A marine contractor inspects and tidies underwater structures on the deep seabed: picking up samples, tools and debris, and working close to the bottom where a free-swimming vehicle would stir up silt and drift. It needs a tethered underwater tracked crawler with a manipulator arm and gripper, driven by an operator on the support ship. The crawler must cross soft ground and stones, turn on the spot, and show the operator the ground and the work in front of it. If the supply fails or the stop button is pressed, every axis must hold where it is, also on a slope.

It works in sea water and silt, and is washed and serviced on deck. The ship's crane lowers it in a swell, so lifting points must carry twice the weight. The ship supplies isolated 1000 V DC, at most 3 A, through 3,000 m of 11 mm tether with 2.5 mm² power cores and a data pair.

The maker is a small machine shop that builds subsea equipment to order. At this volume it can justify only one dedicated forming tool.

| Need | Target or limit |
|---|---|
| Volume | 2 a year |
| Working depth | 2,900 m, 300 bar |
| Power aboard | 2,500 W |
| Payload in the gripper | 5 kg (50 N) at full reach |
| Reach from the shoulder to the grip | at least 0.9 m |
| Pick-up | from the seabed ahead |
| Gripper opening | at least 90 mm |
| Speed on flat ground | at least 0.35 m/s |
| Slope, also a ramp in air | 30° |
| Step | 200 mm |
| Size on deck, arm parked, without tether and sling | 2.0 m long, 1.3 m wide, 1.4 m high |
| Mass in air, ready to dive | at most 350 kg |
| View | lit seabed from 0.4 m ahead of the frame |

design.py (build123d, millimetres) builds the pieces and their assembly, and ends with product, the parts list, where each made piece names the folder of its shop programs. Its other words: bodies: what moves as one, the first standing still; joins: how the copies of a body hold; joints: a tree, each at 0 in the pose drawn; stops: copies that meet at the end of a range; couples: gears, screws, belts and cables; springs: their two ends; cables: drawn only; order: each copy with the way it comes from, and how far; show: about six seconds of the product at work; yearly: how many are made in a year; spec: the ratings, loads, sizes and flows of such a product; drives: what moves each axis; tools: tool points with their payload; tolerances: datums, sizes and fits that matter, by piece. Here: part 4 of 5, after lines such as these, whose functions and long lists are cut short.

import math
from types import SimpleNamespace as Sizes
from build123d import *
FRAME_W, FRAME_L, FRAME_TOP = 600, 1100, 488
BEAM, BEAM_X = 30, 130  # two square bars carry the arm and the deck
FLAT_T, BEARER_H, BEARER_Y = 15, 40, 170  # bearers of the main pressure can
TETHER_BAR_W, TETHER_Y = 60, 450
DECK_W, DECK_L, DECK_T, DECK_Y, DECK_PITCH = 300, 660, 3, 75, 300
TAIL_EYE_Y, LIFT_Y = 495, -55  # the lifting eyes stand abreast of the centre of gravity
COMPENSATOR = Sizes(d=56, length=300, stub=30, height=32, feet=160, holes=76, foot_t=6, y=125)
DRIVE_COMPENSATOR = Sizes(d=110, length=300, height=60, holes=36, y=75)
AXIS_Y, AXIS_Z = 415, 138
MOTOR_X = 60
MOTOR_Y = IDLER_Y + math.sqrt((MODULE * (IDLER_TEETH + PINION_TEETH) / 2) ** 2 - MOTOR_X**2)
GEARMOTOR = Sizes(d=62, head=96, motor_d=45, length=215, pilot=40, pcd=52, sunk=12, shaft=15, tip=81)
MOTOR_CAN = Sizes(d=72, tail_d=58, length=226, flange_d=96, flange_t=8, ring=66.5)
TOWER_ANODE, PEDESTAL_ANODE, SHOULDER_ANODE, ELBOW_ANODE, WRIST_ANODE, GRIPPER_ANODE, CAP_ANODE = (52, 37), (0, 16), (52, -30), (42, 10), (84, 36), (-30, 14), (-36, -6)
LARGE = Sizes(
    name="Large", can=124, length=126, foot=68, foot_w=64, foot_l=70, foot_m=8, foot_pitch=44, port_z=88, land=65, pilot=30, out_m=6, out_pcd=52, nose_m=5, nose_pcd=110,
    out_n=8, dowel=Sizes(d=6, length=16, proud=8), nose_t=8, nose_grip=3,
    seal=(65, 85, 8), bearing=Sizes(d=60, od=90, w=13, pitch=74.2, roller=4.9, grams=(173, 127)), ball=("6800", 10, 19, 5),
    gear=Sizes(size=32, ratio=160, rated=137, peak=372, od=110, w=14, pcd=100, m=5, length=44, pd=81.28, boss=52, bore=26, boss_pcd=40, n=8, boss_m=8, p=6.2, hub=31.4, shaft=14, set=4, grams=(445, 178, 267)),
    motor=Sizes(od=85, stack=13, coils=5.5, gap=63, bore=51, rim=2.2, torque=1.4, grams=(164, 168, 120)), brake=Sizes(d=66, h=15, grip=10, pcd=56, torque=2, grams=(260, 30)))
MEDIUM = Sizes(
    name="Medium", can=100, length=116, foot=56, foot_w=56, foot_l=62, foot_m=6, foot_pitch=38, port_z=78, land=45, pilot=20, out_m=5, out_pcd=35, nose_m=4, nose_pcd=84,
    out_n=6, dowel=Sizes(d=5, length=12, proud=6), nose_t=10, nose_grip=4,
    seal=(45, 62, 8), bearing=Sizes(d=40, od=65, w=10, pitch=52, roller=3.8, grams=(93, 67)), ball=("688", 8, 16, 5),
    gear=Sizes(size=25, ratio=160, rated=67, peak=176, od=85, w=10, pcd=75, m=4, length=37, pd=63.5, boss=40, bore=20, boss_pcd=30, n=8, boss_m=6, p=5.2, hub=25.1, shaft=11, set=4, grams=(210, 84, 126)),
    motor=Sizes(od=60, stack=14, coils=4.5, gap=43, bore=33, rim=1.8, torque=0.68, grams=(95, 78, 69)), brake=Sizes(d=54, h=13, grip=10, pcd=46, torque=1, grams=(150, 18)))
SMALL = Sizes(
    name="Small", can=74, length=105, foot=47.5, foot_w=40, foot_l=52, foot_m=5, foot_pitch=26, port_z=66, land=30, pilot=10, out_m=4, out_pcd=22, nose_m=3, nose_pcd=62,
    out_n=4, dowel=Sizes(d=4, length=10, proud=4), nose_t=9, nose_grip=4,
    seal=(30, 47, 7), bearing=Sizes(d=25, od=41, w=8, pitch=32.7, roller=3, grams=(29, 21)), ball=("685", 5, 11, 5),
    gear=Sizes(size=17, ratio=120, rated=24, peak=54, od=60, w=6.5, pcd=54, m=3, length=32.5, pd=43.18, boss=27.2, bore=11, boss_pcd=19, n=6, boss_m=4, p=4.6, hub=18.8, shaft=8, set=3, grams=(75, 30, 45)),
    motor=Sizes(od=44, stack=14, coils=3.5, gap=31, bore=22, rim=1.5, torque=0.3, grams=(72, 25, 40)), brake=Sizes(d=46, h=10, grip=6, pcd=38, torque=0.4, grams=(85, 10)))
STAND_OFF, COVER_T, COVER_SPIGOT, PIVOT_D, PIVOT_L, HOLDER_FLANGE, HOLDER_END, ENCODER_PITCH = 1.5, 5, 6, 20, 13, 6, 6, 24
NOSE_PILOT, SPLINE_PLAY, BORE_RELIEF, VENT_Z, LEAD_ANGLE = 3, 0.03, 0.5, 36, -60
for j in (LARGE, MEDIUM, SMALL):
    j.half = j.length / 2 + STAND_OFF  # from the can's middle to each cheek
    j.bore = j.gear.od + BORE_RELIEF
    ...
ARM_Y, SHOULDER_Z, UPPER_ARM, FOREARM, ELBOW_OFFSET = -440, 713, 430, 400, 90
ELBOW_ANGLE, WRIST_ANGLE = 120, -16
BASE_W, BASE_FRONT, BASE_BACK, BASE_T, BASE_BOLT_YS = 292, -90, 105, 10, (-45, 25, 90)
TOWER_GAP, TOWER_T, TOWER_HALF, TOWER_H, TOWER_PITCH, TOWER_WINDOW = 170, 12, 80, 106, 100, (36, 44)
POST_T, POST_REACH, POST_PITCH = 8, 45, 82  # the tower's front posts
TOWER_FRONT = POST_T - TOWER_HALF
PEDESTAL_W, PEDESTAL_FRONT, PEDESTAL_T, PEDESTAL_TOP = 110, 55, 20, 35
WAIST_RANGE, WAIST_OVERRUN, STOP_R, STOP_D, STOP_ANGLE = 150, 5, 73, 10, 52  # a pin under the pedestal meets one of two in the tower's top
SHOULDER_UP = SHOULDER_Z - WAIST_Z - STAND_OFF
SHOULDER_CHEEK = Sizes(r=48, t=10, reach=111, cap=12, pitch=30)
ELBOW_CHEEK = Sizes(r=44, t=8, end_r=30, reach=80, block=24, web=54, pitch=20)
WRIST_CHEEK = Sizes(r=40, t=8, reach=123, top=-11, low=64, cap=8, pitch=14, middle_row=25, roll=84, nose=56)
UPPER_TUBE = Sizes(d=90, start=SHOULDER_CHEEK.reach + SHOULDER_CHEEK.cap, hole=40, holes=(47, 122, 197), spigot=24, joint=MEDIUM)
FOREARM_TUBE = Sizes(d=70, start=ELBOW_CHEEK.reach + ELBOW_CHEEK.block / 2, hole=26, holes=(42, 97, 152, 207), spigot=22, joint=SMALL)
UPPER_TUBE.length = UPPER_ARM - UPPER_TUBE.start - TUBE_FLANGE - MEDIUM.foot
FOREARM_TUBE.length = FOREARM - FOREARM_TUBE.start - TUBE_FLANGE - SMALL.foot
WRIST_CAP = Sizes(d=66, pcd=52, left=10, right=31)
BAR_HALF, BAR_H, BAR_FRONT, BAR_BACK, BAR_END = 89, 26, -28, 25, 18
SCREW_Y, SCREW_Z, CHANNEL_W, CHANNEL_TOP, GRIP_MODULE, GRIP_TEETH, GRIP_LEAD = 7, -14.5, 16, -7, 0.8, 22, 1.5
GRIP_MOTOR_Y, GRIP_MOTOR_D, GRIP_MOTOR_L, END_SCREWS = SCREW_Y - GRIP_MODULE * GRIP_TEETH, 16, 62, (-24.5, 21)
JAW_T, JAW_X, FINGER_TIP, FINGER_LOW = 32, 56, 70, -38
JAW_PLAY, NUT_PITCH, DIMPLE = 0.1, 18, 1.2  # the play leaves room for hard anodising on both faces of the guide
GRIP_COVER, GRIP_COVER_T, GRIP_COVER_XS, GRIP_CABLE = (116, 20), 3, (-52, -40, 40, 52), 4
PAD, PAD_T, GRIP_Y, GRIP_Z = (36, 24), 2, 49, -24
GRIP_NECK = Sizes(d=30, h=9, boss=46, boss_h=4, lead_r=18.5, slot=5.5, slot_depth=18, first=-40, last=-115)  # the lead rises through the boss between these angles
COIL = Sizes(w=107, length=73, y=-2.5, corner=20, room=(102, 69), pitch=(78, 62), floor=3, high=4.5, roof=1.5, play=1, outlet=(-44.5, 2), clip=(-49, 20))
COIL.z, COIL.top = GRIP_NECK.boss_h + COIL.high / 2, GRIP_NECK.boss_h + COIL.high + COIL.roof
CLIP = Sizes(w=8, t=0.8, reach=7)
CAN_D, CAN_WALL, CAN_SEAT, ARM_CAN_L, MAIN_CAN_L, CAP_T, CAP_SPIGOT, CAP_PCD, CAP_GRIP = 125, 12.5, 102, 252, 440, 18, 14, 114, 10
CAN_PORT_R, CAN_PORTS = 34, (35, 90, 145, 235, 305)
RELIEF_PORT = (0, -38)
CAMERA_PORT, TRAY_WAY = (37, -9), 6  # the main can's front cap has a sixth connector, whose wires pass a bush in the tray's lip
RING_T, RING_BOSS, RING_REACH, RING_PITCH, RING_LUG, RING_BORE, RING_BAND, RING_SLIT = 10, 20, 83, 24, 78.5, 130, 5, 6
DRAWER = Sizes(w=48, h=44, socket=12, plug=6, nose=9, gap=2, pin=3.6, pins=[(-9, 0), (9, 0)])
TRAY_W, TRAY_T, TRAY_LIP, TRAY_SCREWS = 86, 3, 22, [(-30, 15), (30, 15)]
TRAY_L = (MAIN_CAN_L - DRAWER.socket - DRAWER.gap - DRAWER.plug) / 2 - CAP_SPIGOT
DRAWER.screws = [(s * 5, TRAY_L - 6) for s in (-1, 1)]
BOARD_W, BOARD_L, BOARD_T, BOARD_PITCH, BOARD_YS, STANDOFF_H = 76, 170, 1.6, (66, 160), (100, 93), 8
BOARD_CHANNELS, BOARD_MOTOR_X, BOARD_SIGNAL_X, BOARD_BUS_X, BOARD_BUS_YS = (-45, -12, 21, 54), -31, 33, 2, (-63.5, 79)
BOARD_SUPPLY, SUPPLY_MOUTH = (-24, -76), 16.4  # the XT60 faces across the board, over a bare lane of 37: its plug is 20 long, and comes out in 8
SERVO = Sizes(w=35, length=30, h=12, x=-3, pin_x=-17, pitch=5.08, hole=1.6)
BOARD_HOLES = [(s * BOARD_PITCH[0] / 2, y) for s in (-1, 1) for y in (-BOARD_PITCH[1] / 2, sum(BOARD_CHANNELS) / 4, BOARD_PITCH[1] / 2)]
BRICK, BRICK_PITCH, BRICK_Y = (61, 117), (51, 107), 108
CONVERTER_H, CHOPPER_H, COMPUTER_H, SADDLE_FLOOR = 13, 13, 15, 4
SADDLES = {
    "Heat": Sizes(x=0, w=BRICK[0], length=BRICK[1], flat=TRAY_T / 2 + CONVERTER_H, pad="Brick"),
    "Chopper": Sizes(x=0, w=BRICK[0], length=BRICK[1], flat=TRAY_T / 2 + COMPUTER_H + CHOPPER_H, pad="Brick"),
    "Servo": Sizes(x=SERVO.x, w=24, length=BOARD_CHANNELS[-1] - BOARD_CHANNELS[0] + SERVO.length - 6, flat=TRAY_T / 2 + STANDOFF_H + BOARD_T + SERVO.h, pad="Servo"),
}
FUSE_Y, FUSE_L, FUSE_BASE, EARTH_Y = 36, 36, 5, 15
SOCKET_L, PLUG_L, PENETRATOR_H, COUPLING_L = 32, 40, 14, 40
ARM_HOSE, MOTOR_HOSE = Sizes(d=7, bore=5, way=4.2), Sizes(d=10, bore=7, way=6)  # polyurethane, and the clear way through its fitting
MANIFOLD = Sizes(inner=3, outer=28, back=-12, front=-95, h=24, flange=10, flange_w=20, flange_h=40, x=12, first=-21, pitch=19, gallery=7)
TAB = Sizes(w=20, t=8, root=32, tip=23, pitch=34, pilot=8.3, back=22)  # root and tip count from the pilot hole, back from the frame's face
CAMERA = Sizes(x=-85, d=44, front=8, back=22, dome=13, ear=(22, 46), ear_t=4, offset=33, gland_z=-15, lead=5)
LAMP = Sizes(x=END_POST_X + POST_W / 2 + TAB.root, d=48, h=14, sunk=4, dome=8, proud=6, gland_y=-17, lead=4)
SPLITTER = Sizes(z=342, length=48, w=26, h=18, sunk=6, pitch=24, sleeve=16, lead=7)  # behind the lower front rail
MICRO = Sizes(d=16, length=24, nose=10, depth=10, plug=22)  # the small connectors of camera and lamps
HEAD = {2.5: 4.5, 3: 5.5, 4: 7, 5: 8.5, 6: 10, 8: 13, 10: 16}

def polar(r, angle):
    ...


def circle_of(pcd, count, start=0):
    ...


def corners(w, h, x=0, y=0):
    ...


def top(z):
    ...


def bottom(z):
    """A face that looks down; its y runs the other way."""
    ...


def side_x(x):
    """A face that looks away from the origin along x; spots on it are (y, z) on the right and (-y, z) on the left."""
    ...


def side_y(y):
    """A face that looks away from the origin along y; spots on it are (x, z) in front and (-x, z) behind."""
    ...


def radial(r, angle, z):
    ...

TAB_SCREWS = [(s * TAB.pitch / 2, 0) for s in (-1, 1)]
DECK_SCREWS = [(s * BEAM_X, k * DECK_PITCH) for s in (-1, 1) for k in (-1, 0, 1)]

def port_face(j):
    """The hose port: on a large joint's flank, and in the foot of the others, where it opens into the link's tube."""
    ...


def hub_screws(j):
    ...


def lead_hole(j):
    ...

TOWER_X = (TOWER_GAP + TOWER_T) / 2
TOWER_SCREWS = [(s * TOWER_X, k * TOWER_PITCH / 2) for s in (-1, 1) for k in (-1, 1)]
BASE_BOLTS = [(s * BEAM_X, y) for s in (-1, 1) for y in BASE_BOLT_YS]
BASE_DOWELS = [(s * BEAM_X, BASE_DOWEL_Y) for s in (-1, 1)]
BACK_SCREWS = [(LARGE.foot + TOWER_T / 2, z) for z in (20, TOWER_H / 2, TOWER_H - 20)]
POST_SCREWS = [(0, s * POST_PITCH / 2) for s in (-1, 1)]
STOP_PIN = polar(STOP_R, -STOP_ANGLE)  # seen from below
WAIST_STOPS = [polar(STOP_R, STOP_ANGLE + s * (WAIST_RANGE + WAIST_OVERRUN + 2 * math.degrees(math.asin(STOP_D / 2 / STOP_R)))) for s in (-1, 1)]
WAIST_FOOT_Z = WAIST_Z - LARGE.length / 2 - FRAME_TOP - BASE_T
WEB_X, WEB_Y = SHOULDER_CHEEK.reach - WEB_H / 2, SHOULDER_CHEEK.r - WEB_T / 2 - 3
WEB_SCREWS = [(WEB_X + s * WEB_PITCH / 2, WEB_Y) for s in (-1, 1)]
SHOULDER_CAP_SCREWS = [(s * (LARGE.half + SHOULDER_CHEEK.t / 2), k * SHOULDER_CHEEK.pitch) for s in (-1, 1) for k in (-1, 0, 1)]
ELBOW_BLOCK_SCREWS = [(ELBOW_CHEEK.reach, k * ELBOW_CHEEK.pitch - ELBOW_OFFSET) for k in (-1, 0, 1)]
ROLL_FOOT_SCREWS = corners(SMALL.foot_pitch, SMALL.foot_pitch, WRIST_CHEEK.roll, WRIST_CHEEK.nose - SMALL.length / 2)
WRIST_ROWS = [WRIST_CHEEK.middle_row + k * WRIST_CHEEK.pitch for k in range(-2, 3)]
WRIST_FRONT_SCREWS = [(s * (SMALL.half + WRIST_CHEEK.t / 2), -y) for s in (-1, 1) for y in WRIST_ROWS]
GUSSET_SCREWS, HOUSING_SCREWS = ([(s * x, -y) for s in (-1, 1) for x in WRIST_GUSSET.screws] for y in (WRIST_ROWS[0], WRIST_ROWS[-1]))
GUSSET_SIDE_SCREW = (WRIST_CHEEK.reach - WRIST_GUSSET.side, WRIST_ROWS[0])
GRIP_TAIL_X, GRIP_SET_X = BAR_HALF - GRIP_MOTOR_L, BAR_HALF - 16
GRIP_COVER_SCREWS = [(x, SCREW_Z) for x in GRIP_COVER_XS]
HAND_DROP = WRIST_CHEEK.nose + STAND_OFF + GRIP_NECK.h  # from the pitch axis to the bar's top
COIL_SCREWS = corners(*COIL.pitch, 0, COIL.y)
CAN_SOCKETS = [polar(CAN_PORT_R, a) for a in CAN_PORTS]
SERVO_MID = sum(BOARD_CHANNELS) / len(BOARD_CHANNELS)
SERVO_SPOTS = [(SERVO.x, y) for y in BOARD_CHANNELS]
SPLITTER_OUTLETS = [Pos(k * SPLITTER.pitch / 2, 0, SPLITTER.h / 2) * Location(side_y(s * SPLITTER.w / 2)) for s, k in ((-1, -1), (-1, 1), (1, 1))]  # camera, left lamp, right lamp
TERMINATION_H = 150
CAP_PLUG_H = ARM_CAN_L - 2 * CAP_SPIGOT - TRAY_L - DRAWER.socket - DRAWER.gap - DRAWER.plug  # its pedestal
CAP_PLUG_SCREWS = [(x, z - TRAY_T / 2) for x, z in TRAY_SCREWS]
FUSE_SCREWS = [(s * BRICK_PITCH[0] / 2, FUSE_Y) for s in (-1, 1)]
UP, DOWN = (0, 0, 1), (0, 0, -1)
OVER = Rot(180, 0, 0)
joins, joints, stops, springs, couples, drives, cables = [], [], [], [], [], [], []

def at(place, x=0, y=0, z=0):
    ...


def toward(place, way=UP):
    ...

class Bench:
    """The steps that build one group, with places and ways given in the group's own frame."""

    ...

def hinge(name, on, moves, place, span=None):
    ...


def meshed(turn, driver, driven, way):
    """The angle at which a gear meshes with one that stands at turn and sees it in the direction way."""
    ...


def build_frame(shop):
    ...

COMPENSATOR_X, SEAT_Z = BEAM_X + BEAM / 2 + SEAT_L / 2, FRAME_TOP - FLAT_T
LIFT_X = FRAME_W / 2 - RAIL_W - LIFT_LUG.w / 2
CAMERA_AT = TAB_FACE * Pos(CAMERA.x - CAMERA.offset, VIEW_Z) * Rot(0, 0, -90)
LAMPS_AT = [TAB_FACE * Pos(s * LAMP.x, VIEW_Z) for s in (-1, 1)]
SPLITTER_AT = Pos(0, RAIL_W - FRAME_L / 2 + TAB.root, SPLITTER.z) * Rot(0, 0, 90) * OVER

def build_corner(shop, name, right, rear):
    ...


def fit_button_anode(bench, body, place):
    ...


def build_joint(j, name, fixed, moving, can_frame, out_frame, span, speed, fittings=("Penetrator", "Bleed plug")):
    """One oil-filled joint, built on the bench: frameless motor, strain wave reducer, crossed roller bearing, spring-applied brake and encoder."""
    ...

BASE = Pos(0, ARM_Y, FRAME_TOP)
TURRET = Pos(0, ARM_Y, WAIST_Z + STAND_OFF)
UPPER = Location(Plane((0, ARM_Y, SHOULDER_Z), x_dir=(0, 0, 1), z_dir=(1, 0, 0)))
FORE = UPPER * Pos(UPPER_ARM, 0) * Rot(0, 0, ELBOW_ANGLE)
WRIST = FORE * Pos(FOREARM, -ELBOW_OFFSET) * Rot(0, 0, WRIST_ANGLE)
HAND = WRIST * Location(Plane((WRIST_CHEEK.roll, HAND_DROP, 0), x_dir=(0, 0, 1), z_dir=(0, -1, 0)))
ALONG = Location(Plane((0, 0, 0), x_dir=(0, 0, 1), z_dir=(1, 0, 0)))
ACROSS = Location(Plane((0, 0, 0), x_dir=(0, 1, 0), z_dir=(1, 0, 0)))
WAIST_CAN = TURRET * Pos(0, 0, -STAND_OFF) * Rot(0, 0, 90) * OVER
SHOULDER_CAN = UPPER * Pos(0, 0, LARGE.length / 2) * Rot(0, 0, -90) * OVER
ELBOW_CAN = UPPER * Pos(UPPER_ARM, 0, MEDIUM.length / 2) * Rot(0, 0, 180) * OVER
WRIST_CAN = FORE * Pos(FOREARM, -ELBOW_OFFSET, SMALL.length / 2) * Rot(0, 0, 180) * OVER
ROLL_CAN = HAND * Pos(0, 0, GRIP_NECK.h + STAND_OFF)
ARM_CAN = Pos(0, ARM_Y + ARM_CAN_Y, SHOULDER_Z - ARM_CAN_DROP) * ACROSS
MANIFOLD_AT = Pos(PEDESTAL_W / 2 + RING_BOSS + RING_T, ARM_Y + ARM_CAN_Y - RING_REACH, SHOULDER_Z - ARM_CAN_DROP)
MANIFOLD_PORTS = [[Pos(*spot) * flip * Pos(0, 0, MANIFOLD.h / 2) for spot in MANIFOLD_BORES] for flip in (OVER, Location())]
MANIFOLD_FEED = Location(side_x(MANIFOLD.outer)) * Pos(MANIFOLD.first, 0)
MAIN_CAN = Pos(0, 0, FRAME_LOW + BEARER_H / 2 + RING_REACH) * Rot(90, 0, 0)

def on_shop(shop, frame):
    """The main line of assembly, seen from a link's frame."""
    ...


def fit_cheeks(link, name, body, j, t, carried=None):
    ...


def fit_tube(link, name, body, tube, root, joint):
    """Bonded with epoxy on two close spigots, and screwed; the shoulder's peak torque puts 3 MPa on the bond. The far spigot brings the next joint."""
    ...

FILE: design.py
def build_arm(shop):
    tower = shop.aside(BASE)
    tower.put("Base plate", "frame")
    tower.put("Tower side", "frame", *[Pos(s * TOWER_X, 0, BASE_T) * ACROSS for s in (-1, 1)], travel=20)
    tower.screws(6, BASE_T - 6 + 12, "frame", bottom(6), TOWER_SCREWS)
    back = Pos(0, LARGE.foot, BASE_T) * Location(side_y(1e-9))
    tower.put("Tower back", "frame", back, way=(0, 1, 0), travel=30)
    for s in (-1, 1):
        post = Location(side_y(TOWER_FRONT)) * Pos(s * TOWER_X, BASE_T + TOWER_H / 2) * Rot(0, 0, 90 - 90 * s)
        tower.put("Tower post", "frame", post, way=(0, -1, 0), travel=20)
        tower.screws(6, POST_T + 12, "frame", post * Pos(0, 0, POST_T), POST_SCREWS)
        tower.screws(6, TOWER_T + 13, "frame", side_x(s * (TOWER_GAP / 2 + TOWER_T)), [(s * y, z + BASE_T) for y, z in BACK_SCREWS])
    tower.mount("waist joint", build_joint(LARGE, "waist", "frame", "turret", WAIST_CAN, TURRET * Pos(0, 0, -STAND_OFF) * OVER, [-WAIST_RANGE, WAIST_RANGE], 30, ("Penetrator", "Penetrator")), UP, 150)
    tower.screws(8, TOWER_T - 2 + 10, "frame", back * Pos(0, WAIST_FOOT_Z, TOWER_T - 2), corners(LARGE.foot_pitch, LARGE.foot_pitch))
    roof = tower.aside(Pos(0, 0, BASE_T + TOWER_H))
    roof.dowels(STOP_D, 20, 8, "frame", top(TOWER_T), WAIST_STOPS, roof.put("Tower top", "frame"))
    tower.mount("tower top", roof, UP, 40)
    fit_button_anode(tower, "frame", back * Pos(*TOWER_ANODE, TOWER_T))
    tower.screws(6, TOWER_T - 6 + 10, "frame", top(BASE_T + TOWER_H + TOWER_T - 6), TOWER_SCREWS)
    for spot, beam in zip(BASE_DOWELS, ("Deck beam-2", "Deck beam-1")):
        shop.dowels(6, 16, 8, "frame", BASE, [spot], beam)
    shop.mount("arm base", tower, UP, 30)
    shop.screws(8, BASE_T + 15, "frame", BASE * Pos(0, 0, BASE_T), BASE_BOLTS)

    turret = on_shop(shop, TURRET)
    foot = turret.aside()
    foot.dowels(STOP_D, 20, 8, "turret", bottom(0), [STOP_PIN], foot.put("Pedestal", "turret"))
    fit_button_anode(foot, "turret", Location(side_y(LARGE.foot + PEDESTAL_T)) * Pos(*PEDESTAL_ANODE))
    turret.mount("pedestal", foot, UP, 20)
    turret.screws(6, PEDESTAL_T, "turret", top(PEDESTAL_T - 8), hub_screws(LARGE))
    turret.mount("shoulder joint", build_joint(LARGE, "shoulder", "turret", "upper arm", SHOULDER_CAN, UPPER * Pos(0, 0, LARGE.length / 2) * OVER, [-50, 115], 25), (0, -1, 0), 150)
    turret.screws(8, PEDESTAL_T + 10, "turret", side_y(LARGE.foot + PEDESTAL_T), corners(LARGE.foot_pitch, LARGE.foot_pitch, 0, SHOULDER_UP))

    c, link = SHOULDER_CHEEK, on_shop(shop, UPPER)
    fit_cheeks(link, "Shoulder", "upper arm", LARGE, c.t)
    fit_button_anode(link, "upper arm", Pos(*SHOULDER_ANODE, LARGE.half + c.t))
    link.put("Shoulder web", "upper arm", Pos(WEB_X, WEB_Y) * Location(Plane((0, 0, 0), x_dir=(0, 0, 1), z_dir=(0, 1, 0))), way=(0, 1, 0), travel=30)
    link.screws(4, c.t + 8, "upper arm", top(LARGE.half + c.t), WEB_SCREWS)
    link.screws(4, c.t + 8, "upper arm", bottom(-LARGE.half - c.t), [(x, -y) for x, y in WEB_SCREWS])
    link = on_shop(shop, UPPER * ALONG * Pos(0, 0, UPPER_TUBE.start))
    bridge = link.put("Shoulder bridge", "upper arm", Pos(0, 0, -c.cap), travel=20)
    link.screws(5, c.cap - 6 + 10, "upper arm", top(-6), SHOULDER_CAP_SCREWS)
    elbow = build_joint(MEDIUM, "elbow", "upper arm", "forearm", ELBOW_CAN, FORE * Pos(0, 0, MEDIUM.length / 2) * OVER, [-90 - ELBOW_ANGLE, 170 - ELBOW_ANGLE], 30)
    fit_tube(link, "Upper", "upper arm", UPPER_TUBE, bridge, elbow)

    c, link = ELBOW_CHEEK, on_shop(shop, FORE)
    fit_cheeks(link, "Elbow", "forearm", MEDIUM, c.t)
    axis = Pos(FOREARM_TUBE.start, -ELBOW_OFFSET) * ALONG
    root = link.aside(axis * Pos(0, 0, -c.block))
    block = root.put("Elbow block", "forearm")
    fit_button_anode(root, "forearm", OVER * Pos(*ELBOW_ANODE))
    link.mount("elbow block", root, (1, 0, 0), 70)
    link.screws(6, c.t + 12, "forearm", top(MEDIUM.half + c.t), ELBOW_BLOCK_SCREWS)
    link.screws(6, c.t + 12, "forearm", bottom(-MEDIUM.half - c.t), [(x, -y) for x, y in ELBOW_BLOCK_SCREWS])
    pitch = build_joint(SMALL, "wrist pitch", "forearm", "wrist", WRIST_CAN, WRIST * Pos(0, 0, SMALL.length / 2) * OVER, [-100 - WRIST_ANGLE, 100 - WRIST_ANGLE], 30)
    fit_tube(on_shop(shop, FORE * axis), "Forearm", "forearm", FOREARM_TUBE, block, pitch)

    c, link = WRIST_CHEEK, on_shop(shop, WRIST)
    carried = link.aside()
    carried.mount("roll joint", build_joint(SMALL, "wrist roll", "wrist", "hand", ROLL_CAN, ROLL_CAN, [-90, 270], 45, ("Bleed plug", "Penetrator")))  # the fingers are stowed at 0, and face the work at 180
    carried.put("Wrist driven cheek", "wrist", Pos(0, 0, SMALL.half), travel=20)
    carried.screws(5, 20, "wrist", top(SMALL.foot + 10), ROLL_FOOT_SCREWS)
    fit_cheeks(link, "Wrist", "wrist", SMALL, c.t, carried)
    fit_button_anode(link, "wrist", Pos(*WRIST_ANODE, SMALL.half + c.t))
    front = Pos(c.reach, 0) * ALONG
    plate = link.aside(front)
    plate.put("Wrist front", "wrist")
    plate.put("Wrist gusset", "wrist", *[Pos(0, -WRIST_ROWS[0]) * Rot(0, 0, turn) * Rot(-90, 0, 0) for turn in (0, 180)], way=DOWN, travel=20)
    plate.screws(4, c.cap + 6, "wrist", top(c.cap), GUSSET_SCREWS)
    link.mount("wrist front", plate, (1, 0, 0), 30)
    link.screws(4, c.cap + 8, "wrist", front * Pos(0, 0, c.cap), WRIST_FRONT_SCREWS)
    for side, h, flip in (("Right", WRIST_CAP.right, Location()), ("Left", WRIST_CAP.left, OVER)):
        link.screws(4, c.t + 6, "wrist", Pos(*GUSSET_SIDE_SCREW) * flip * Pos(0, 0, SMALL.half + c.t))
        link.put(f"{side} wrist cap", "wrist", flip * Pos(0, 0, SMALL.half + c.t), way=toward(flip), travel=20)
        link.screws(4, h - 4 + c.t, "wrist", flip * Pos(0, 0, SMALL.half + c.t + h - 4), circle_of(WRIST_CAP.pcd, 3))

    rings = [ARM_CAN * Pos(0, 0, s * (PEDESTAL_W / 2 + RING_BOSS)) * Rot(0, 0, -90) * Rot(0, 90 - 90 * s, 0) for s in (-1, 1)]
    build_pressure_can(shop, "Arm", "turret", ARM_CAN, ARM_CAN_L, rings, (None, "Drive board"), (0, 1, 0))
    manifold = shop.aside(MANIFOLD_AT)
    manifold.put("Oil manifold", "turret")
    for faces in (*MANIFOLD_PORTS, [MANIFOLD_FEED]):
        manifold.put("Penetrator", "turret", *faces, way=toward(faces[0]), travel=15)
    manifold.put("Bleed plug", "turret", Location(side_y(MANIFOLD.front)) * Pos(MANIFOLD.x, 0), way=(0, -1, 0), travel=15)
    shop.mount("oil manifold", manifold, (1, 0, 0), 20)
    for ring, flange in zip(rings, (0, MANIFOLD.flange)):
        screw_ring(shop, "turret", ring, flange)


def build_gripper(shop):
    hand = on_shop(shop, HAND)
    palm = hand.aside()
    palm.put("Gripper bar", "hand")
    spindle = Pos(0, SCREW_Y, SCREW_Z) * Rot(0, 90, 0)
    motor_at = Pos(BAR_HALF, GRIP_MOTOR_Y, SCREW_Z) * Rot(0, 90, 0)
    spin = motor_at * Rot(0, 0, meshed(0, GRIP_TEETH, GRIP_TEETH, -90))
    motor = palm.unit([("Gripper gearmotor", "hand", motor_at), ("Gripper gearmotor shaft", "gripper motor", spin)], (1, 0, 0), 80)
    palm.screws(5, 8, "hand", Location(side_y(GRIP_MOTOR_Y - GRIP_MOTOR_D / 2 - 8)) * Pos(GRIP_SET_X, SCREW_Z), kind="Set screw")
    under = GRIP_NECK.boss_h - COIL.floor
    palm.put("Coil floor", "wrist", Pos(0, 0, under), travel=20)
    palm.put("Coil housing", "wrist", travel=20)  # over the lead, which is coiled on the floor
    palm.screws(3, COIL.floor + 5, "wrist", bottom(under), [(x, -y) for x, y in COIL_SCREWS], "Countersunk screw")
    palm.put("Lead clip", "wrist", Pos(*COIL.clip, COIL.top) * Rot(90, 0, 0), travel=15)
    palm.screws(3, 6, "wrist", top(COIL.top + 2 * CLIP.t), [COIL.clip])
    hand.mount("palm", palm, DOWN, 30)
    hand.screws(4, 3 + GRIP_NECK.h + 6, "hand", bottom(-3), hub_screws(SMALL))
    hand.screws(4, WRIST_CHEEK.cap + 6, "wrist", side_y(COIL.y - COIL.length / 2 - WRIST_CHEEK.cap), [(x, HAND_DROP + y) for x, y in HOUSING_SCREWS])
    hand.put("Gripper cover", "hand", Location(side_y(BAR_FRONT)), way=(0, -1, 0), travel=15)
    hand.screws(3, GRIP_COVER_T + 5, "hand", side_y(BAR_FRONT - GRIP_COVER_T), GRIP_COVER_SCREWS)
    slide, sides = hand.aside(), (("right jaw", 1), ("left jaw", -1))
    screw, *nuts = slide.unit([("Lead screw", "lead screw", spindle), *[("Lead screw nut", body, spindle * Pos(0, 0, s * (JAW_X + JAW_T / 2) - JAW_T / 2)) for body, s in sides]])
    for body, s in sides:
        jaw = slide.put("Jaw", body, Pos(s * (JAW_X + JAW_T / 2), 0, 0) * ACROSS, way=(s, 0, 0), travel=60)
        slide.screws(4, 6, body, bottom(SCREW_Z - 12 + DIMPLE), [(s * JAW_X + (s * JAW_T + k * NUT_PITCH) / 2, -SCREW_Y) for k in (-1, 1)], "Set screw")
        slide.put("Jaw pad", body, Pos(s * (JAW_X - PAD_T / 2) - PAD_T / 2, GRIP_Y, GRIP_Z) * ACROSS, way=(-s, 0, 0), travel=10, join=(jaw, "glue"))
    hand.mount("jaws", slide, (-1, 0, 0), 2 * (BAR_HALF + BAR_END))
    fit_button_anode(hand, "hand", Location(bottom(-BAR_H)) * Pos(*GRIPPER_ANODE))
    gears = []
    for body, place in (("lead screw", spindle * Pos(0, 0, BAR_HALF + 0.9)), ("gripper motor", spin * Pos(0, 0, 0.9))):
        gears.append(hand.put("Gripper gear", body, place, way=(1, 0, 0), travel=25))
        hand.screws(3, 4, body, place * Location(radial(6.5, 0, 8)), kind="Set screw")
    for s, flip in ((1, Location()), (-1, OVER)):
        place = Pos(s * BAR_HALF, 0, SCREW_Z) * ACROSS * flip
        end = hand.aside(place)
        block = end.put("Gripper end", "hand")
        end.put("Screw bush", "hand", Pos(SCREW_Y, 0, BAR_END - 5) * OVER, way=DOWN, travel=25, join=(block, "press"))
        hand.mount(f"gripper end {s}", end, (s, 0, 0), 30)
        hand.screws(3, BAR_END + 7, "hand", place * Pos(0, 0, BAR_END), [(y, 0) for y in END_SCREWS])
    for name, (body, s) in zip(("grip", "left jaw"), sides):
        joints.append({"name": name, "type": "slide", "on": "hand", "moves": body, "at": at(HAND, s * JAW_X, SCREW_Y, SCREW_Z), "axis": toward(HAND, (-s, 0, 0)), "range": [0, JAW_X - PAD_T]})
    hinge("lead screw", "hand", "lead screw", HAND * spindle)
    hinge("gripper motor", "hand", "gripper motor", HAND * spin)
    couples.append({"follows": "lead screw", "drive": "grip", "ratio": 360 / GRIP_LEAD, "between": [screw, nuts[0]], "unit": True})
    couples.append({"follows": "left jaw", "drive": "lead screw", "ratio": GRIP_LEAD / 360, "between": [nuts[1], screw], "unit": True})
    couples.append({"follows": "gripper motor", "drive": "lead screw", "ratio": -1, "between": gears[::-1]})
    # 0.5 N m gives 290 N at each nut, and a third of that is lost in the jaw's guide. The screw's lead angle of 3.8 degrees holds the grip without power
    drives.append({"joint": "grip", "by": motor, "rated": 190, "peak": 285, "speed": 6, "brake": False})


def fit_saddle(bench, body, kind, axis, reach, face, spots):
    saddle = bench.put(f"{kind} saddle", body, axis, way=toward(face), travel=15)
    bench.screws(3, reach, body, face, spots)
    bench.put(f"{SADDLES[kind].pad} gap pad", body, axis, way=toward(face), travel=15, join=(saddle, "glue"))


def fit_board(bench, body, place):
    bench.put("Standoff", body, *[place * Pos(*spot, -STANDOFF_H) for spot in BOARD_HOLES], way=toward(place), travel=12)
    card = bench.aside(place)
    board = card.put("Drive board", body)
    card.put("Servo module", body, *[Pos(*spot, BOARD_T) for spot in SERVO_SPOTS], travel=12, join=(board, "solder"))
    bench.mount(f"{board} with modules", card, toward(place), 12)
    bench.screws(3, 6, body, place * Pos(0, 0, BOARD_T), BOARD_HOLES)
    axis = place * Pos(0, SERVO_MID, -STANDOFF_H - TRAY_T / 2) * Rot(-90, 0, 0)
    fit_saddle(bench, body, "Servo", axis, SADDLE_FLOOR + 4, place * Pos(0, 0, BOARD_T + SERVO.h + SADDLE_FLOOR), SERVO_SPOTS)


def cap_frames(frame, length):
    return [frame * Rot(0, turn, 0) * Pos(0, 0, length / 2) for turn in (0, 180)]


TRAY = Location(Plane((0, TRAY_T / 2, -CAP_SPIGOT), x_dir=(-1, 0, 0), z_dir=(0, -1, 0)))
DRAWER_AT = Pos(0, 0, -CAP_SPIGOT - TRAY_L)
PLUGS = [Rot(0, 0, a) * Pos(CAN_PORT_R, 0, CAP_T + SOCKET_L) for a in CAN_PORTS]
TOP_BOARD = TRAY * Pos(0, BOARD_YS[0], -STANDOFF_H) * OVER
LOW_BOARD = TRAY * Pos(0, BOARD_YS[1], TRAY_T + STANDOFF_H) * Rot(0, 0, 180)


def fit_brick(bench, body, load):
    under, hot = TRAY * Pos(0, 0, TRAY_T), load == "Power converter"
    kind = "Heat" if hot else "Chopper"
    height = SADDLES[kind].flat - TRAY_T / 2 + SADDLE_FLOOR
    bench.put(load, body, under * Pos(0, BRICK_Y), way=toward(under), travel=15)
    if not hot:
        bench.put("Brake chopper", body, under * Pos(0, BRICK_Y, COMPUTER_H), way=toward(under), travel=15)
    fit_saddle(bench, body, kind, Pos(0, 0, -CAP_SPIGOT - BRICK_Y), height + TRAY_T, under * Pos(0, BRICK_Y, height), corners(*BRICK_PITCH))
    bench.put("Tether fuse" if hot else "Link fuse", body, under, way=toward(under), travel=25)
    bench.screws(3, FUSE_BASE + TRAY_T, body, under * Pos(0, 0, FUSE_BASE), FUSE_SCREWS)


def fit_micro_plug(bench, mouth, socket):
    bench.put("Micro plug", "frame", mouth, way=toward(mouth), travel=15, join=(socket, "press"))  # pushed in by hand and held by the socket's threaded sleeve


def build_pressure_can(shop, name, body, frame, length, rings, loads, way):
    """Air at one atmosphere. A cap's tray carries a drive board above, and its load below. No wire runs from one cap to the other: a drawer connector closes as the second goes home."""
    can = Bench()
    tube = can.put(f"{name} pressure tube", body, frame)
    for ring in rings:
        lined = Bench(ring)
        band = lined.put("Can ring", body)
        liner = lined.put("Ring liner", body, travel=20, join=(band, "glue"))
        can.mount(f"{band} with liner", lined, [round(v) for v in (ring.position - frame.position).normalized()], length / 2)
        joins.append([liner, tube, "clamp"])
        can.screws(5, 25, body, ring * Location(side_x(13)), [(RING_LUG, RING_T / 2)])
    for k, (place, load) in enumerate(zip(cap_frames(frame, length), loads), 1):
        end, front = Bench(place), load == "Control computer"
        end.put("Front can cap" if front else "Can cap", body)
        end.o_ring(97, 3, body, Pos(0, 0, -8), way=DOWN, travel=15)
        end.put("Relief valve", body, Pos(*RELIEF_PORT, CAP_T), travel=20)
        if front:
            socket = end.put("Micro connector", body, Pos(*CAMERA_PORT, CAP_T), travel=20)
            fit_micro_plug(end, Pos(*CAMERA_PORT, CAP_T + MICRO.length), socket)
        for n, (spot, mate) in enumerate(zip(CAN_SOCKETS, PLUGS)):
            tether = load == "Power converter" and n == 1
            socket = end.put("Tether connector" if tether else "Bulkhead connector", body, Pos(*spot, CAP_T), travel=20)
            end.put("Tether plug" if tether else "Cable plug", body, mate, travel=20, join=(socket, "press"))  # pushed in by hand and held by the socket's threaded sleeve
        fit_button_anode(end, body, Pos(*CAP_ANODE, CAP_T))
        if load == "Power converter":
            earth = Pos(0, EARTH_Y, -CAP_SPIGOT) * OVER  # this spot, and the faces between caps and tube, are masked from the anodising
            end.put("Earth lug", body, earth, way=DOWN, travel=15)
            end.put("Toothed washer", body, earth * Pos(0, 0, 0.8), way=DOWN, travel=15)
            end.screws(4, 8, body, earth * Pos(0, 0, 1.3))
        if load:
            tray = end.put("Tray", body, TRAY, way=DOWN, travel=15)
            end.screws(4, TRAY_T + 7, body, TRAY * Location(side_y(TRAY_T)), [(-x, z) for x, z in TRAY_SCREWS])
            if front:
                end.put("Cable bush", body, Pos(*CAMERA_PORT, -CAP_SPIGOT - TRAY_T) * OVER, way=DOWN, travel=10, join=(tray, "press"))
            end.put("Drawer plug" if load == "Power converter" else "Drawer socket", body, DRAWER_AT, way=DOWN, travel=20)
            end.screws(3, 3 + TRAY_T, body, TRAY * Pos(0, 0, TRAY_T + 3), DRAWER.screws)
            fit_board(end, body, TOP_BOARD)
            if load == "Drive board":
                fit_board(end, body, LOW_BOARD)
            else:
                fit_brick(end, body, load)
        else:
            end.put("Cap drawer plug", body, Pos(0, 0, -CAP_SPIGOT - CAP_PLUG_H), way=DOWN, travel=15)
            end.screws(4, 3 + 7, body, bottom(-CAP_SPIGOT - 3), CAP_PLUG_SCREWS)
        can.mount(f"{name} cap {k}", end, toward(place), TRAY_L + 30)
        can.screws(4, CAP_GRIP + 10, body, place * Pos(0, 0, CAP_GRIP), circle_of(CAP_PCD, 4))
    shop.mount(f"{name} pressure can", can, way, 220)


def screw_ring(shop, body, ring, flange=0):
    shop.screws(6, flange + RING_T + RING_BOSS + 10, body, ring * Pos(0, -RING_REACH, RING_T + flange), [(s * RING_PITCH / 2, 0) for s in (-1, 1)])


def oil_outlet(side):
    c = COMPENSATOR
    return Pos(side * COMPENSATOR_X, c.y, SEAT_Z + c.height) * Rot(90, 0, 0) * Pos(0, 0, c.length / 2 + c.stub)


def build_compensators(shop):
    """Oil shrinks by 3.8 % in the cold at 300 bar. A side's two drives hold 12.5 l and have a unit of 1.5 l, filled to 1.1: the dive takes 0.48, which leaves 0.62 for air and weep, and room for 45 K of warming.
    The arm's two circuits, of 0.7 and 1.4 l, have 0.3 l each. All are filled under vacuum, which also empties the flexsplines' cups."""
    c, low = COMPENSATOR, DRIVE_COMPENSATOR
    for s in (-1, 1):
        seats = Pos(s * COMPENSATOR_X, c.y, SEAT_Z)
        shop.put("Drive compensator", "frame", seats * Pos(0, low.y - c.y, -FLAT_T - low.height) * Rot(-90, 0, 0), path=[[0, 0, -2], [-s * COMPENSATOR_X, 0, 0], [0, 0, 200]])
        shop.screws(6, FLAT_T + 10, "frame", seats, corners(low.holes, c.feet), "Countersunk screw")
        shop.put("Compensator", "frame", seats * Pos(0, 0, c.height) * Rot(90, 0, 0), travel=40)
        shop.screws(5, c.foot_t + 10, "frame", seats * Pos(0, 0, c.foot_t), corners(c.holes, c.feet))
        shop.put("Oil coupling", "frame", oil_outlet(s), way=(0, -1, 0), travel=15)

def build_camera_and_lamps(shop):
    """Their screws, in bare threads, bond the housings to the frame and its anodes."""
    def fit(piece, place, grip):
        unit = shop.put(piece, "frame", place, way=toward(place), travel=60)
        shop.screws(4, grip + TAB.t, "frame", place * Pos(0, 0, grip), TAB_SCREWS)
        return unit

    splitter = fit("Splitter", SPLITTER_AT, SPLITTER.h - SPLITTER.sunk)
    fit("Camera", CAMERA_AT, CAMERA.ear_t)
    for place in LAMPS_AT:
        fit("Lamp", place, LAMP.h - LAMP.sunk)
    for outlet in SPLITTER_OUTLETS:
        fit_micro_plug(shop, SPLITTER_AT * outlet * Pos(0, 0, SPLITTER.sleeve), splitter)


def build_deck(shop):
    shop.put("Tether termination", "frame", Pos(0, TETHER_Y, FRAME_TOP), travel=30)
    shop.put("Deck", "frame", Pos(0, DECK_Y, FRAME_TOP), travel=80)
    shop.screws(5, DECK_T + 9, "frame", Pos(0, DECK_Y, FRAME_TOP + DECK_T), DECK_SCREWS)
    shop.put("Lifting eye", "frame", *[Pos(s * LIFT_X, LIFT_Y, FRAME_TOP) for s in (-1, 1)], travel=30)
    shop.put("Eye bolt", "frame", *[Pos(s * BEAM_X, TAIL_EYE_Y, FRAME_TOP) * Rot(0, 0, 90) for s in (-1, 1)], travel=30)


CORNERS = {"front left": (-1, -1), "front right": (1, -1), "rear left": (-1, 1), "rear right": (1, 1)}
shop = Bench()
build_frame(shop)
for corner_name, signs in CORNERS.items():
    build_corner(shop, corner_name, *signs)
build_compensators(shop)
MAIN_RINGS = [MAIN_CAN * Pos(0, 0, s * (BEARER_Y - RING_BOSS)) * Rot(0, 90 + 90 * s, 0) for s in (-1, 1)]
build_pressure_can(shop, "Main", "frame", MAIN_CAN, MAIN_CAN_L, MAIN_RINGS, ("Control computer", "Power converter"), UP)
for main_ring in MAIN_RINGS:
    screw_ring(shop, "frame", main_ring)
build_deck(shop)
build_arm(shop)
build_gripper(shop)
build_camera_and_lamps(shop)



PALE, DARK, WIRE = "#d6f0dc plastic", "black rubber", "#c0281e plastic"


def lay(d, finish, *spans, frame=Location()):
    """Each span is a body and its points; six numbers give a point and its direction, which otherwise follows its neighbours."""
    marks = [(body, p) for body, *points in spans for p in points]
    through = []
    for k, (body, p) in enumerate(marks):
        way = Vector(p[3:]) if p[3:] else Vector(marks[min(k + 1, len(marks) - 1)][1][:3]) - Vector(marks[max(k - 1, 0)][1][:3])
        through.append([body, at(frame, *p[:3]), toward(frame, tuple(way.normalized()))])
    cables.append({"d": d, "finish": finish, "through": through})


def tie(place, r, body="frame"):
    lay(2.5, "black plastic", (body, *[(*polar(r, a), 0, *polar(1, a + 90), 0) for a in range(0, 361, 60)]), frame=place)


def out_of(place, z):
    return (*at(place, z=z), *toward(place))


def into(place, z):
    return (*at(place, z=z), *toward(place, DOWN))


def on(frame, x, y, z, *way):
    return (*at(frame, x, y, z), *(toward(frame, way) if way else ()))


def plug(cap, k):
    return out_of(cap * Pos(*CAN_SOCKETS[k]), CAP_T + SOCKET_L + PLUG_L)


def port(place):
    return into(place, PENETRATOR_H + 3), into(place, PENETRATOR_H)


def wire_joint(j, body, can, from_cover=False):
    """Inside a joint: three phases, the encoder's supply and data pairs, and the brake's two leads."""
    lane, d, (hx, hy) = (j.gear.od + j.gear.pcd - HEAD[j.gear.m] - 1.5) / 4, 1 if j is SMALL else 1.2, lead_hole(j)
    mouth, hole, rise, roof = port_face(j).position, math.hypot(hx, hy), j.brake_z - 1, j.length - COVER_T
    cores = iter(circle_of(2.8, 7, -110))

    def from_port(to):
        u, v = next(cores)
        if from_cover:
            return [(u, v, j.length + PIVOT_L + PENETRATOR_H, 0, 0, -1), (u, v, roof + 2, 0, 0, -1)]
        start = math.degrees(math.atan2(mouth.Y, mouth.X) - v / lane)
        count = 1 + int(abs(to - start) / 25)  # round the motor holder
        return [*[on(port_face(j), u, v, z, 0, 0, -1) for z in (PENETRATOR_H, -7)], *[(*polar(lane + 1, start + (to - start) * k / count), j.port_z + u + 1 + (rise - j.port_z - 4) * k / count) for k in range(count)]]

    for a in (LEAD_ANGLE + k * math.degrees(0.9 * d / hole) for k in (-1, 0, 1)):
        if from_cover:
            way = [(*polar(hole - 4, a), roof - 1, *polar(1, a), 0), (*polar(hole, a), j.encoder_z + 2, 0, 0, -1)]
        else:
            way = [(*polar(lane, a), rise, 0, 0, 1), (*polar((lane + hole) / 2, a), rise + (lane - hole) / 2), (*polar(hole, a), rise, 0, 0, -1)]
        lay(d, WIRE, (body, *from_port(a), *way, (*polar(hole, a), j.wall_z - 1)), frame=can)
    for a in (-45, -5):
        start = from_port(a)
        way = [(*polar(lane - 1, a), rise, 0, 0, 1), (*polar(lane - 5, a), j.encoder_z + 3.5, *polar(-1, a), 0), (*polar(8.5, a), j.encoder_z + 3.5)]
        lay(1, DARK, (body, *start, *([(2 * start[0][0], 2 * start[0][1], j.encoder_z + 5)] if from_cover else way)), frame=can)
    for a in (-12, -26):
        start = from_port(a)
        heading = math.degrees(math.atan2(start[0][1], start[0][0]))
        over = [(*polar(8, heading), roof - 1, *polar(1, heading), 0), (*polar(14, heading), roof - 1, *polar(1, heading), 0), (*polar(20, heading), j.encoder_z, 0, 0, -1)]
        beside = [(*polar(lane, a), rise, 0, 0, 1), (*polar(j.brake.d / 2, a), j.brake_z + j.brake.h / 2, *polar(-1, a), 0)]
        lay(1, WIRE, (body, *start, *(over if from_cover else beside)), frame=can)


def tail(cap, k):
    """From a connector's tail into the can."""
    return [on(cap, *CAN_SOCKETS[k], z, 0, 0, -1) for z in (CAP_T - 11, -CAP_SPIGOT - 2)]


def terminal(board, x, y, way):
    """Along the board over its parts, and down into a terminal."""
    return on(board, 0.85 * x, y - 13 * way, 25, 0, way, 0), on(board, x, y, 7, 0, 0, -1)


def wire_channel(body, cap, k, up, channel, motor=True):
    """A motor's phases, and the wires of its encoder and brake. They change sides ahead of the saddle, and pass beside the tray if their board lies beyond it."""
    x, y = CAN_SOCKETS[k]
    for d, finish, edge in ((2.5, WIRE, BOARD_MOTOR_X), (2, DARK, BOARD_SIGNAL_X))[not motor:]:
        s = -up * math.copysign(1, edge)
        across = [(s * 18, math.copysign(33, y), -31)] if s * x < 0 else []
        beside = [(s * 40, -up * 22, -42), (s * 46.5, 0, -58, 0, up, -0.6), (s * 38, up * 27, -78)] if up * y < 0 else []
        lay(d, finish, (body, *tail(cap, k), *[on(cap, *p) for p in across + beside], *terminal(cap * (TOP_BOARD if up > 0 else LOW_BOARD), edge, BOARD_CHANNELS[channel], -1)))


def inlet(board):
    """Round into the supply plug, which lies across the board's inner end."""
    x, y = BOARD_SUPPLY
    return [on(board, x + SUPPLY_MOUTH + back, y, 6, -1, 0, 0) for back in (13, 0)]


def drawer(cap, x, y):
    """Out of the back of the drawer connector on this cap's tray."""
    return on(cap * DRAWER_AT, x, y, 0, 0, 0, 1)


def bus(board, end, way):
    return terminal(board, BOARD_BUS_X + 2.5, BOARD_BUS_YS[end], way)


def brick(cap, x, y=-8):
    """Out of the inner end of the converter, the computer or the chopper."""
    return on(cap, x, y, -CAP_SPIGOT - BRICK_Y - BRICK[1] / 2, 0, 0, -1)


def backward(points):
    return [(*p[:3], *[-v for v in p[3:]]) for p in reversed(points)]


MAIN_CAPS, ARM_CAPS = cap_frames(MAIN_CAN, MAIN_CAN_L), cap_frames(ARM_CAN, ARM_CAN_L)
MOTOR_Z = AXIS_Z + MOTOR_Y

# Supply rails
#   1000 V DC, 3 A, isolated: from the surface down the tether, through a 5 A fuse to the converter. 3000 m of 2.5 mm2 have 42 ohm out and back, so 874 V arrive at full load.
#     The tether's earth core is screwed to the main can. The stop button and the insulation monitor at the surface open this rail, and with it fall the 24 V and the run line.
#   48 V, 52 A, limited by the converter: to both drive boards of the main can, and by a 16 A fuse and the arm's link to both of the arm can, for motors and brakes.
#     A main board takes 22 A at rated load and 36 A at peak; the computer holds the sum to 2400 W by slowing the drives. The chopper burns what braking feeds back, from 54 V: 460 W down a 30 degree ramp in air.
#   24 V, 5 A: from the converter's own isolated stage to the computer. The motors can't feed it back, as they can the 48 V.
#     The computer's dimmer output, fused at 2 A, feeds both lamps (1.25 A), and its USB port the camera (5 V, 0.4 A): by the front cap's sixth connector and the splitter, whose three outlets are wired alike.
#   Run line, 48 V, 0.1 A: through the fused contact of the computer's watchdog relay, whose coil is on the 24 V, and by the bus's fourth pin to all four boards. There it feeds each module's torque-off input and the relay in the brakes' supply.
#     When it falls, all drives lose torque and all thirteen brakes close without any program, also downhill, while the motors still hold up the 48 V.
#   5 V, 0.5 A: made on each board, for its modules' logic and the encoders.
# Drivers: each board carries four servo modules of 10 A, 20 A peak, each behind its own 20 A fuse (a track motor peaks at 13 A), and four brake outputs with 0.5 A fuses behind the relay.
#   Front board of the main can: the front track and swing motors with their encoders and brakes, by one hose a motor. Rear board: the rear ones likewise.
#   Upper board of the arm can: waist, shoulder, wrist pitch and wrist roll, with brakes and encoders. Lower board: the elbow with its brake, the gripper, and each side's two oil level switches in series.
#   The computer reads the attitude and leak sensors, and talks to the surface over the tether and to the boards over CAN. The camera's video goes up the tether's data pair. There are no fans.
#   The CAN bus ends in 120 ohm on the main can's rear board and on the arm can's lower board: JP1 is bridged on these two, and open on the others.
for (right, rear) in CORNERS.values():
    cap = MAIN_CAPS[rear > 0]
    near, far = ((0, 4), (2, 3))[right * rear > 0]
    mouth, butt = FRAME_W / 2 - MOTOR_CAN.length - PENETRATOR_H, FRAME_W / 2 + GEARMOTOR.sunk - GEARMOTOR.length
    for k, y, bend in ((near, AXIS_Y - MOTOR_X, []), (far, AXIS_Y + MOTOR_X, [(right * 19.5, rear * AXIS_Y, MOTOR_Z - 15)])):
        lay(MOTOR_HOSE.d, DARK, ("frame", plug(cap, k), *bend, (right * mouth, rear * y, MOTOR_Z, right, 0, 0)))
        for finish, (a, b) in zip((WIRE, WIRE, WIRE, DARK), circle_of(3, 4)):  # three phases, and the lead of encoder and brake
            lay(2, finish, ("frame", *[(right * x, rear * y + a, MOTOR_Z + b, right, 0, 0) for x in (mouth, mouth + PENETRATOR_H + 7)], (right * butt, rear * y + 6 * a, MOTOR_Z + 6 * b, right, 0, 0)))
    # Oil hose from the drives' compensator, over a motor can and down between the two to the gear case
    x, end, low = right * COMPENSATOR_X, DRIVE_COMPENSATOR.y + rear * (DRIVE_COMPENSATOR.length / 2 + 14), SEAT_Z - FLAT_T - DRIVE_COMPENSATOR.height
    lay(ARM_HOSE.d, DARK, ("frame", (x, end, low, 0, rear, 0), (x, rear * (AXIS_Y - 120), MOTOR_Z + 36, 0, rear, 0.8), (x, rear * (AXIS_Y - 50), MOTOR_Z + 76, 0, rear, 0),
                           (right * (COMPENSATOR_X + 15), rear * AXIS_Y, MOTOR_Z + 45, 0.1 * right, 0, -1), (right * (FRAME_W / 2 - 30), rear * AXIS_Y, MOTOR_Z, right, 0, 0), (right * (FRAME_W / 2 - PENETRATOR_H), rear * AXIS_Y, MOTOR_Z, right, 0, 0)))

lay(11, "#b4f05a plastic", ("frame", plug(MAIN_CAPS[1], 1), (0, TETHER_Y - 40, 427, 0, 1, 0), (0, TETHER_Y, FRAME_TOP - 21, 0, 0, 1), (0, TETHER_Y, FRAME_TOP + TERMINATION_H, 0, 0, 1),
                            (-60, TETHER_Y, 850), (-150, TETHER_Y, 1080), (-285, TETHER_Y, 1302), (-450, TETHER_Y, 1490), (-513, TETHER_Y, 1650)))
HOOK = (-105, TAIL_EYE_Y, 1390)
for s in (-1, 1):
    lay(28, "#6b7a2a fabric", ("frame", (s * BEAM_X, TAIL_EYE_Y, FRAME_TOP + 53), HOOK))
lay(22, "#6b7a2a fabric", ("frame", HOOK, (-140, TAIL_EYE_Y, 1740)))

# Across the waist, in loops long enough for 150 degrees either way, from the arm can's left end into the tower's window: the waist's hose, the link, and two moulded cables that bring the compensators' level signals
LEFT, RIGHT = ARM_CAPS[1], ARM_CAPS[0]
WINDOW = (ARM_Y + TOWER_WINDOW[0], FRAME_TOP + BASE_T + TOWER_WINDOW[1])


def bundle(spot, way):
    """A section through the four hoses: x points into their loop, y up."""
    return Location(Plane(spot, x_dir=(-way[1], way[0], 0), z_dir=way))


LOOP = [(bundle((-290, -364, 628), (-0.2, -1, -0.9)), 4), (bundle((-255, -485, 540), (1, -0.3, -0.2)), 8), (bundle((-174, -460, 542), (1, 0.9, 0)), 4)]


def waist_loop(k, inward, up, y, z):
    return ("turret", plug(LEFT, k)), ("frame", *[on(place, inward * half, up * half, 0, *UP) for place, half in LOOP], (-TOWER_X - 14, WINDOW[0] + y, WINDOW[1] + z, 1, 0, 0))


def down_the_tower(y, z):
    x = -TOWER_GAP / 2
    return (x - 12, WINDOW[0] + y, WINDOW[1] + z, 1, 0, 0), (x + 13, WINDOW[0] + y - 6, WINDOW[1] + z - 26, 0, -0.25, -1), (x + 13, WINDOW[0] + y - 12, FRAME_TOP - 8, 0, 0, -1)


lay(ARM_HOSE.d, PALE, *waist_loop(2, 1, -1, 14, -5), ("frame", (-TOWER_GAP / 2, WINDOW[0] + 14, WINDOW[1] - 5, 1, 0, 0), *port(WAIST_CAN * port_face(LARGE))))
lay(8, PALE, *waist_loop(1, 1, 1, 2, 8), ("frame", *down_the_tower(2, 8), (-40, -395, 440), (0, -335, 427, 0, 1, 0), (*plug(MAIN_CAPS[0], 1)[:3], 0, 1, 0)))
for place, half in LOOP:  # three ties gather the loop
    tie(place, 1.4 * half + 5)
for k, s, y in ((0, -1, -7), (4, 1, -14)):
    x, end, high, low = s * COMPENSATOR_X, COMPENSATOR.y - COMPENSATOR.length / 2, SEAT_Z + COMPENSATOR.height - 16, SEAT_Z - FLAT_T - DRIVE_COMPENSATOR.height + 30
    nose = DRIVE_COMPENSATOR.y - DRIVE_COMPENSATOR.length / 2
    lay(4, DARK, ("frame", (x, nose, low, 0, -1, 0), (x + 5 * s, nose - 32, (low + high) / 2, 0.1 * s, 0, 1), (x + 10 * s, nose, high, 0, 1, 0), (x + 10 * s, end, high, 0, 1, 0)))  # the lower unit's level switch
    lay(ARM_HOSE.d, PALE, *waist_loop(k, -1, -s, y, 0), ("frame", *down_the_tower(y, 0), (s * 100, ARM_Y + 45, 445, s, 0.5, 0), (s * 175, -300, 445, 0, 1, 0), (x - 14 * s, end, high, 0, 1, 0)))


# The arm's oil passes through no plug, so each can be pulled with the circuits shut. Two crimped hoses bring it from the upper compensators' couplings: the left one from below
# to the waist's cover, the right one along the deck beam and across the waist to the manifold, in a loop of 600 where 150 degrees ask for 470.
FEED_X, FEED_Y, FEED_Z = BEAM_X + (BEAM + ARM_HOSE.d) / 2, ARM_Y + BASE_BACK + 15, FRAME_TOP - BEAM / 2
for s, spans in ((-1, [("frame", (-130, ARM_Y + 25, 428, 1, -0.9, -0.2), (-30, ARM_Y, 430, 1, 0, 0.3), *port(WAIST_CAN * Pos(0, 0, LARGE.length + PIVOT_L)))]),
                 (1, [("frame", (215, ARM_Y + 55, 486, 1, -0.3, 0.25)), ("turret", (375, ARM_Y + 45, 570, 0, 0, 1), (260, ARM_Y + 50, 660, -1, 0, 0.3), *port(MANIFOLD_AT * MANIFOLD_FEED))])):
    lay(ARM_HOSE.d, PALE, ("frame", out_of(oil_outlet(s), COUPLING_L), *[(s * FEED_X, FEED_Y + y, FEED_Z, 0, -1, 0) for y in (45, 0)]), *spans)
    for y in (40, 5):  # two ties hold it to the beam
        lay(2.5, "black plastic", ("frame", *[(s * (BEAM_X + x), FEED_Y + y, FEED_Z + z) for x, z in ((23.5, 0), (16, 16), (0, 17), (-16, 16), (-17, 0), (-16, -16), (0, -17), (16, -16), (23.5, 0))]))

# From the right end four hoses loop down and up to the manifold, and the gripper's lead beside them; one goes on to the shoulder, and the others rise through the upper tube
UPPER_TOP = SHOULDER_Z + UPPER_TUBE.start + UPPER_TUBE.holes[-1]
RIGHT_TIE = bundle((295, -335, 535), (-1, -0.5, -0.2))


def right_loop(k, out, low):
    start = plug(RIGHT, k)
    return start, (out, start[1] - 5, (start[2] + low[2]) / 2, 0, -0.1, -1), low


for under, over, (k, out, low) in zip(*MANIFOLD_PORTS, ((1, 305, (225, -330, 585, -1, -0.7, 0)), (4, 312, (235, -345, 553, -1, -0.7, 0)), (2, 345, on(RIGHT_TIE, 0, 3.5, 0, *UP)), (0, 372, on(RIGHT_TIE, 0, -3.5, 0, *UP)))):
    under, over = MANIFOLD_AT * under, MANIFOLD_AT * over
    lay(ARM_HOSE.d, PALE, ("turret", *right_loop(k, out, low), on(under, 21, -3, PENETRATOR_H + 24, -1, 0.15, -0.15), into(under, PENETRATOR_H)))
    lay(3, WIRE, ("turret", into(under, PENETRATOR_H), out_of(over, PENETRATOR_H)))
tie(RIGHT_TIE, 8, "turret")
RISERS = [("turret", out_of(MANIFOLD_AT * over, PENETRATOR_H)) for over in MANIFOLD_PORTS[1]]
lay(ARM_HOSE.d, PALE, RISERS[0], ("turret", (88, -358, 730, -0.7, 1, 0.3), (55, -342, 731, -1, 0, 0), (20, -342, 733, -1, 0, 0.3), (-20, -352, 770, -0.2, -0.3, 1), *port(SHOULDER_CAN * port_face(LARGE))))


def up_the_arm(x, y):
    return ("turret", (80, -358 - x, 782 + y, -1, 0.5, 0.4)), ("upper arm", (x, ARM_Y + 50, 793 + y, 0, -1, 0), (x, ARM_Y + y, SHOULDER_Z + UPPER_TUBE.start, 0, 0, 1), (x, ARM_Y + y, UPPER_TOP - 45, 0, 0, 1))


def over_the_elbow(x, z):
    return ("upper arm", (x, ARM_Y + 45, UPPER_TOP + z, 0, 1, 0), (x, ARM_Y + 82 - z, UPPER_TOP + 65, 0, 0, 1)), ("forearm", (x, ARM_Y + 15, 1207 - z, 0, -1, 0.4))


def in_forearm(x, y, z, *way):
    """x across, y up from the tube's axis, z along the tube from its root."""
    return on(FORE, FOREARM_TUBE.start + z, -ELBOW_OFFSET - y, x, *((way[2], -way[1], way[0]) if way else (1, 0, 0)))


LAST_HOLE = FOREARM_TUBE.holes[-1]
ROLL_PORT = ROLL_CAN * Pos(0, 0, SMALL.length + PIVOT_L)
lay(ARM_HOSE.d, PALE, RISERS[1], *up_the_arm(0, -10), ("upper arm", *port(ELBOW_CAN * port_face(MEDIUM))))
lay(ARM_HOSE.d, PALE, RISERS[2], *up_the_arm(-9, 4), *over_the_elbow(-9, -4), ("forearm", in_forearm(-9, 0, -ELBOW_CHEEK.block), in_forearm(-9, 0, 60), *port(WRIST_CAN * port_face(SMALL))))


def wrist_loop(x, y):
    """It gives the pitch joint its slack."""
    return ("forearm", on(HAND, x + 20, y + 85, 125, 0.4, -1, 0)), ("wrist", on(HAND, x + 42, y + 44, 168, 0, 0, 1), on(HAND, x + 22, y + 64, 195, -1, 1, 0), on(HAND, x, y + 84, 164, 0, 0, -1))


def coiled_lead():
    """From the gripper's motor up through the boss, outward in the housing, and under the clip on its roof."""
    n, (x, y), sweep, steps = GRIP_NECK, COIL.clip, 1125, 25
    rise = [on(HAND, GRIP_TAIL_X, GRIP_MOTOR_Y, SCREW_Z, -1, 0, 0), on(HAND, *polar(n.lead_r, -55), (SCREW_Z + COIL.z) / 2, *polar(1, -145), 1.4), on(HAND, *polar(n.lead_r, n.last), COIL.z, *polar(1, n.last - 90), 0)]
    turns = []
    for t in (k / steps for k in range(1, steps + 1)):
        r, (u, v) = n.lead_r + 14.5 * t, polar(1, n.last - sweep * t)
        turns.append(on(HAND, (r + 13 * t**2) * u, r * v, COIL.z))
    clip = [on(HAND, x + CLIP.reach, y + s * CLIP.w / 2, COIL.top + CLIP.t + GRIP_CABLE / 2, 0, 1, 0) for s in (-1, 1)]
    return ("hand", *rise), ("wrist", *turns[:-1], (*turns[-1], *toward(HAND, (-0.4, 1, 0))), *clip)


lay(ARM_HOSE.d, PALE, RISERS[3], *up_the_arm(0, 12), *over_the_elbow(0, 4), ("forearm", (0, -495, 1228), in_forearm(8, 41, -5), in_forearm(12, 38, 110), in_forearm(14, 38, 200)), *wrist_loop(0, 0),
    ("wrist", on(HAND, 2, 62, 142, 0, -1, 0), on(HAND, 1, 41.5, 154, 0, -0.55, 1), on(HAND, 0, 21, 166, 0, -1, 0), *port(ROLL_PORT)))
lay(GRIP_CABLE, PALE, ("turret", *right_loop(3, 288, (198, -321, 570, -1, -0.2, 0)), (134, -350, 680, 0, 0, 1)), *up_the_arm(9, 4), *over_the_elbow(9, -4), ("forearm", in_forearm(9, 0, -ELBOW_CHEEK.block), in_forearm(5, 0, LAST_HOLE - 40), in_forearm(0, 35, LAST_HOLE, 0, 1, 0.8)), *wrist_loop(-5, -3),
    ("wrist", on(HAND, -7, 62, 116, 0, -1, -1), on(HAND, -14, 42, HAND_DROP, -0.5, 0, -1), on(HAND, -40, 37, 26, -0.3, 0, -1)), *[(body, *backward(points)) for body, *points in coiled_lead()[::-1]])
tie(HAND * Pos(-2, 83, 164), 7, "wrist")

for j, body, can in ((LARGE, "frame", WAIST_CAN), (LARGE, "turret", SHOULDER_CAN), (MEDIUM, "upper arm", ELBOW_CAN), (SMALL, "forearm", WRIST_CAN), (SMALL, "wrist", ROLL_CAN)):
    wire_joint(j, body, can, from_cover=can is ROLL_CAN)

# Inside the main can: the tether feeds the converter, which feeds both boards, the computer and the arm's link
FRONT, REAR = MAIN_CAPS
for cap in MAIN_CAPS:
    for channel, k in enumerate((3, 4, 2, 0)):
        wire_channel("frame", cap, k, 1, channel)
FUSE_Z = -CAP_SPIGOT - FUSE_Y
for cap in MAIN_CAPS:
    lay(3, WIRE, ("frame", *tail(cap, 1), on(cap, 30, 30, -25, 1, -0.7, 0), on(cap, 46.5, 0, -30, 0, -1, -0.4), on(cap, 36, -15, -47, -1, -0.2, -0.5), on(cap, FUSE_L / 2, -13, FUSE_Z, -1, 0, 0)))
FUSED = [[on(cap, -FUSE_L / 2, -13, FUSE_Z, -1, 0, 0), on(cap, -40, -11, FUSE_Z - 20, 0, 0, -1)] for cap in MAIN_CAPS]
lay(3, WIRE, ("frame", *FUSED[1], on(REAR, -BRICK[0] / 2, -8, FUSE_Z - 42, 1, 0, -0.6)))
CHOPPER_Y = -TRAY_T / 2 - COMPUTER_H - CHOPPER_H / 2
lay(3, WIRE, ("frame", *FUSED[0], on(FRONT, -BRICK[0] / 2, CHOPPER_Y, FUSE_Z - 46, 1, 0, -0.6)))
lay(2, "#7ab428 plastic", ("frame", *tail(REAR, 1), on(REAR, 14, 29, -25, 1, -0.6, 0), on(REAR, 23, 20, -20, 0, -1, 0.7), on(REAR, 12, EARTH_Y, -CAP_SPIGOT - 1.2, -1, 0, 0)))


def past_the_saddle(cap, x, to):
    """From the cap's top connector along the upper board, to the drawer connector."""
    return *tail(cap, 1), on(cap, x, 39, -46, 0, 0, -1), on(cap, x, 39, -172, 0, 0, -1), *backward([drawer(cap, to, 19)])
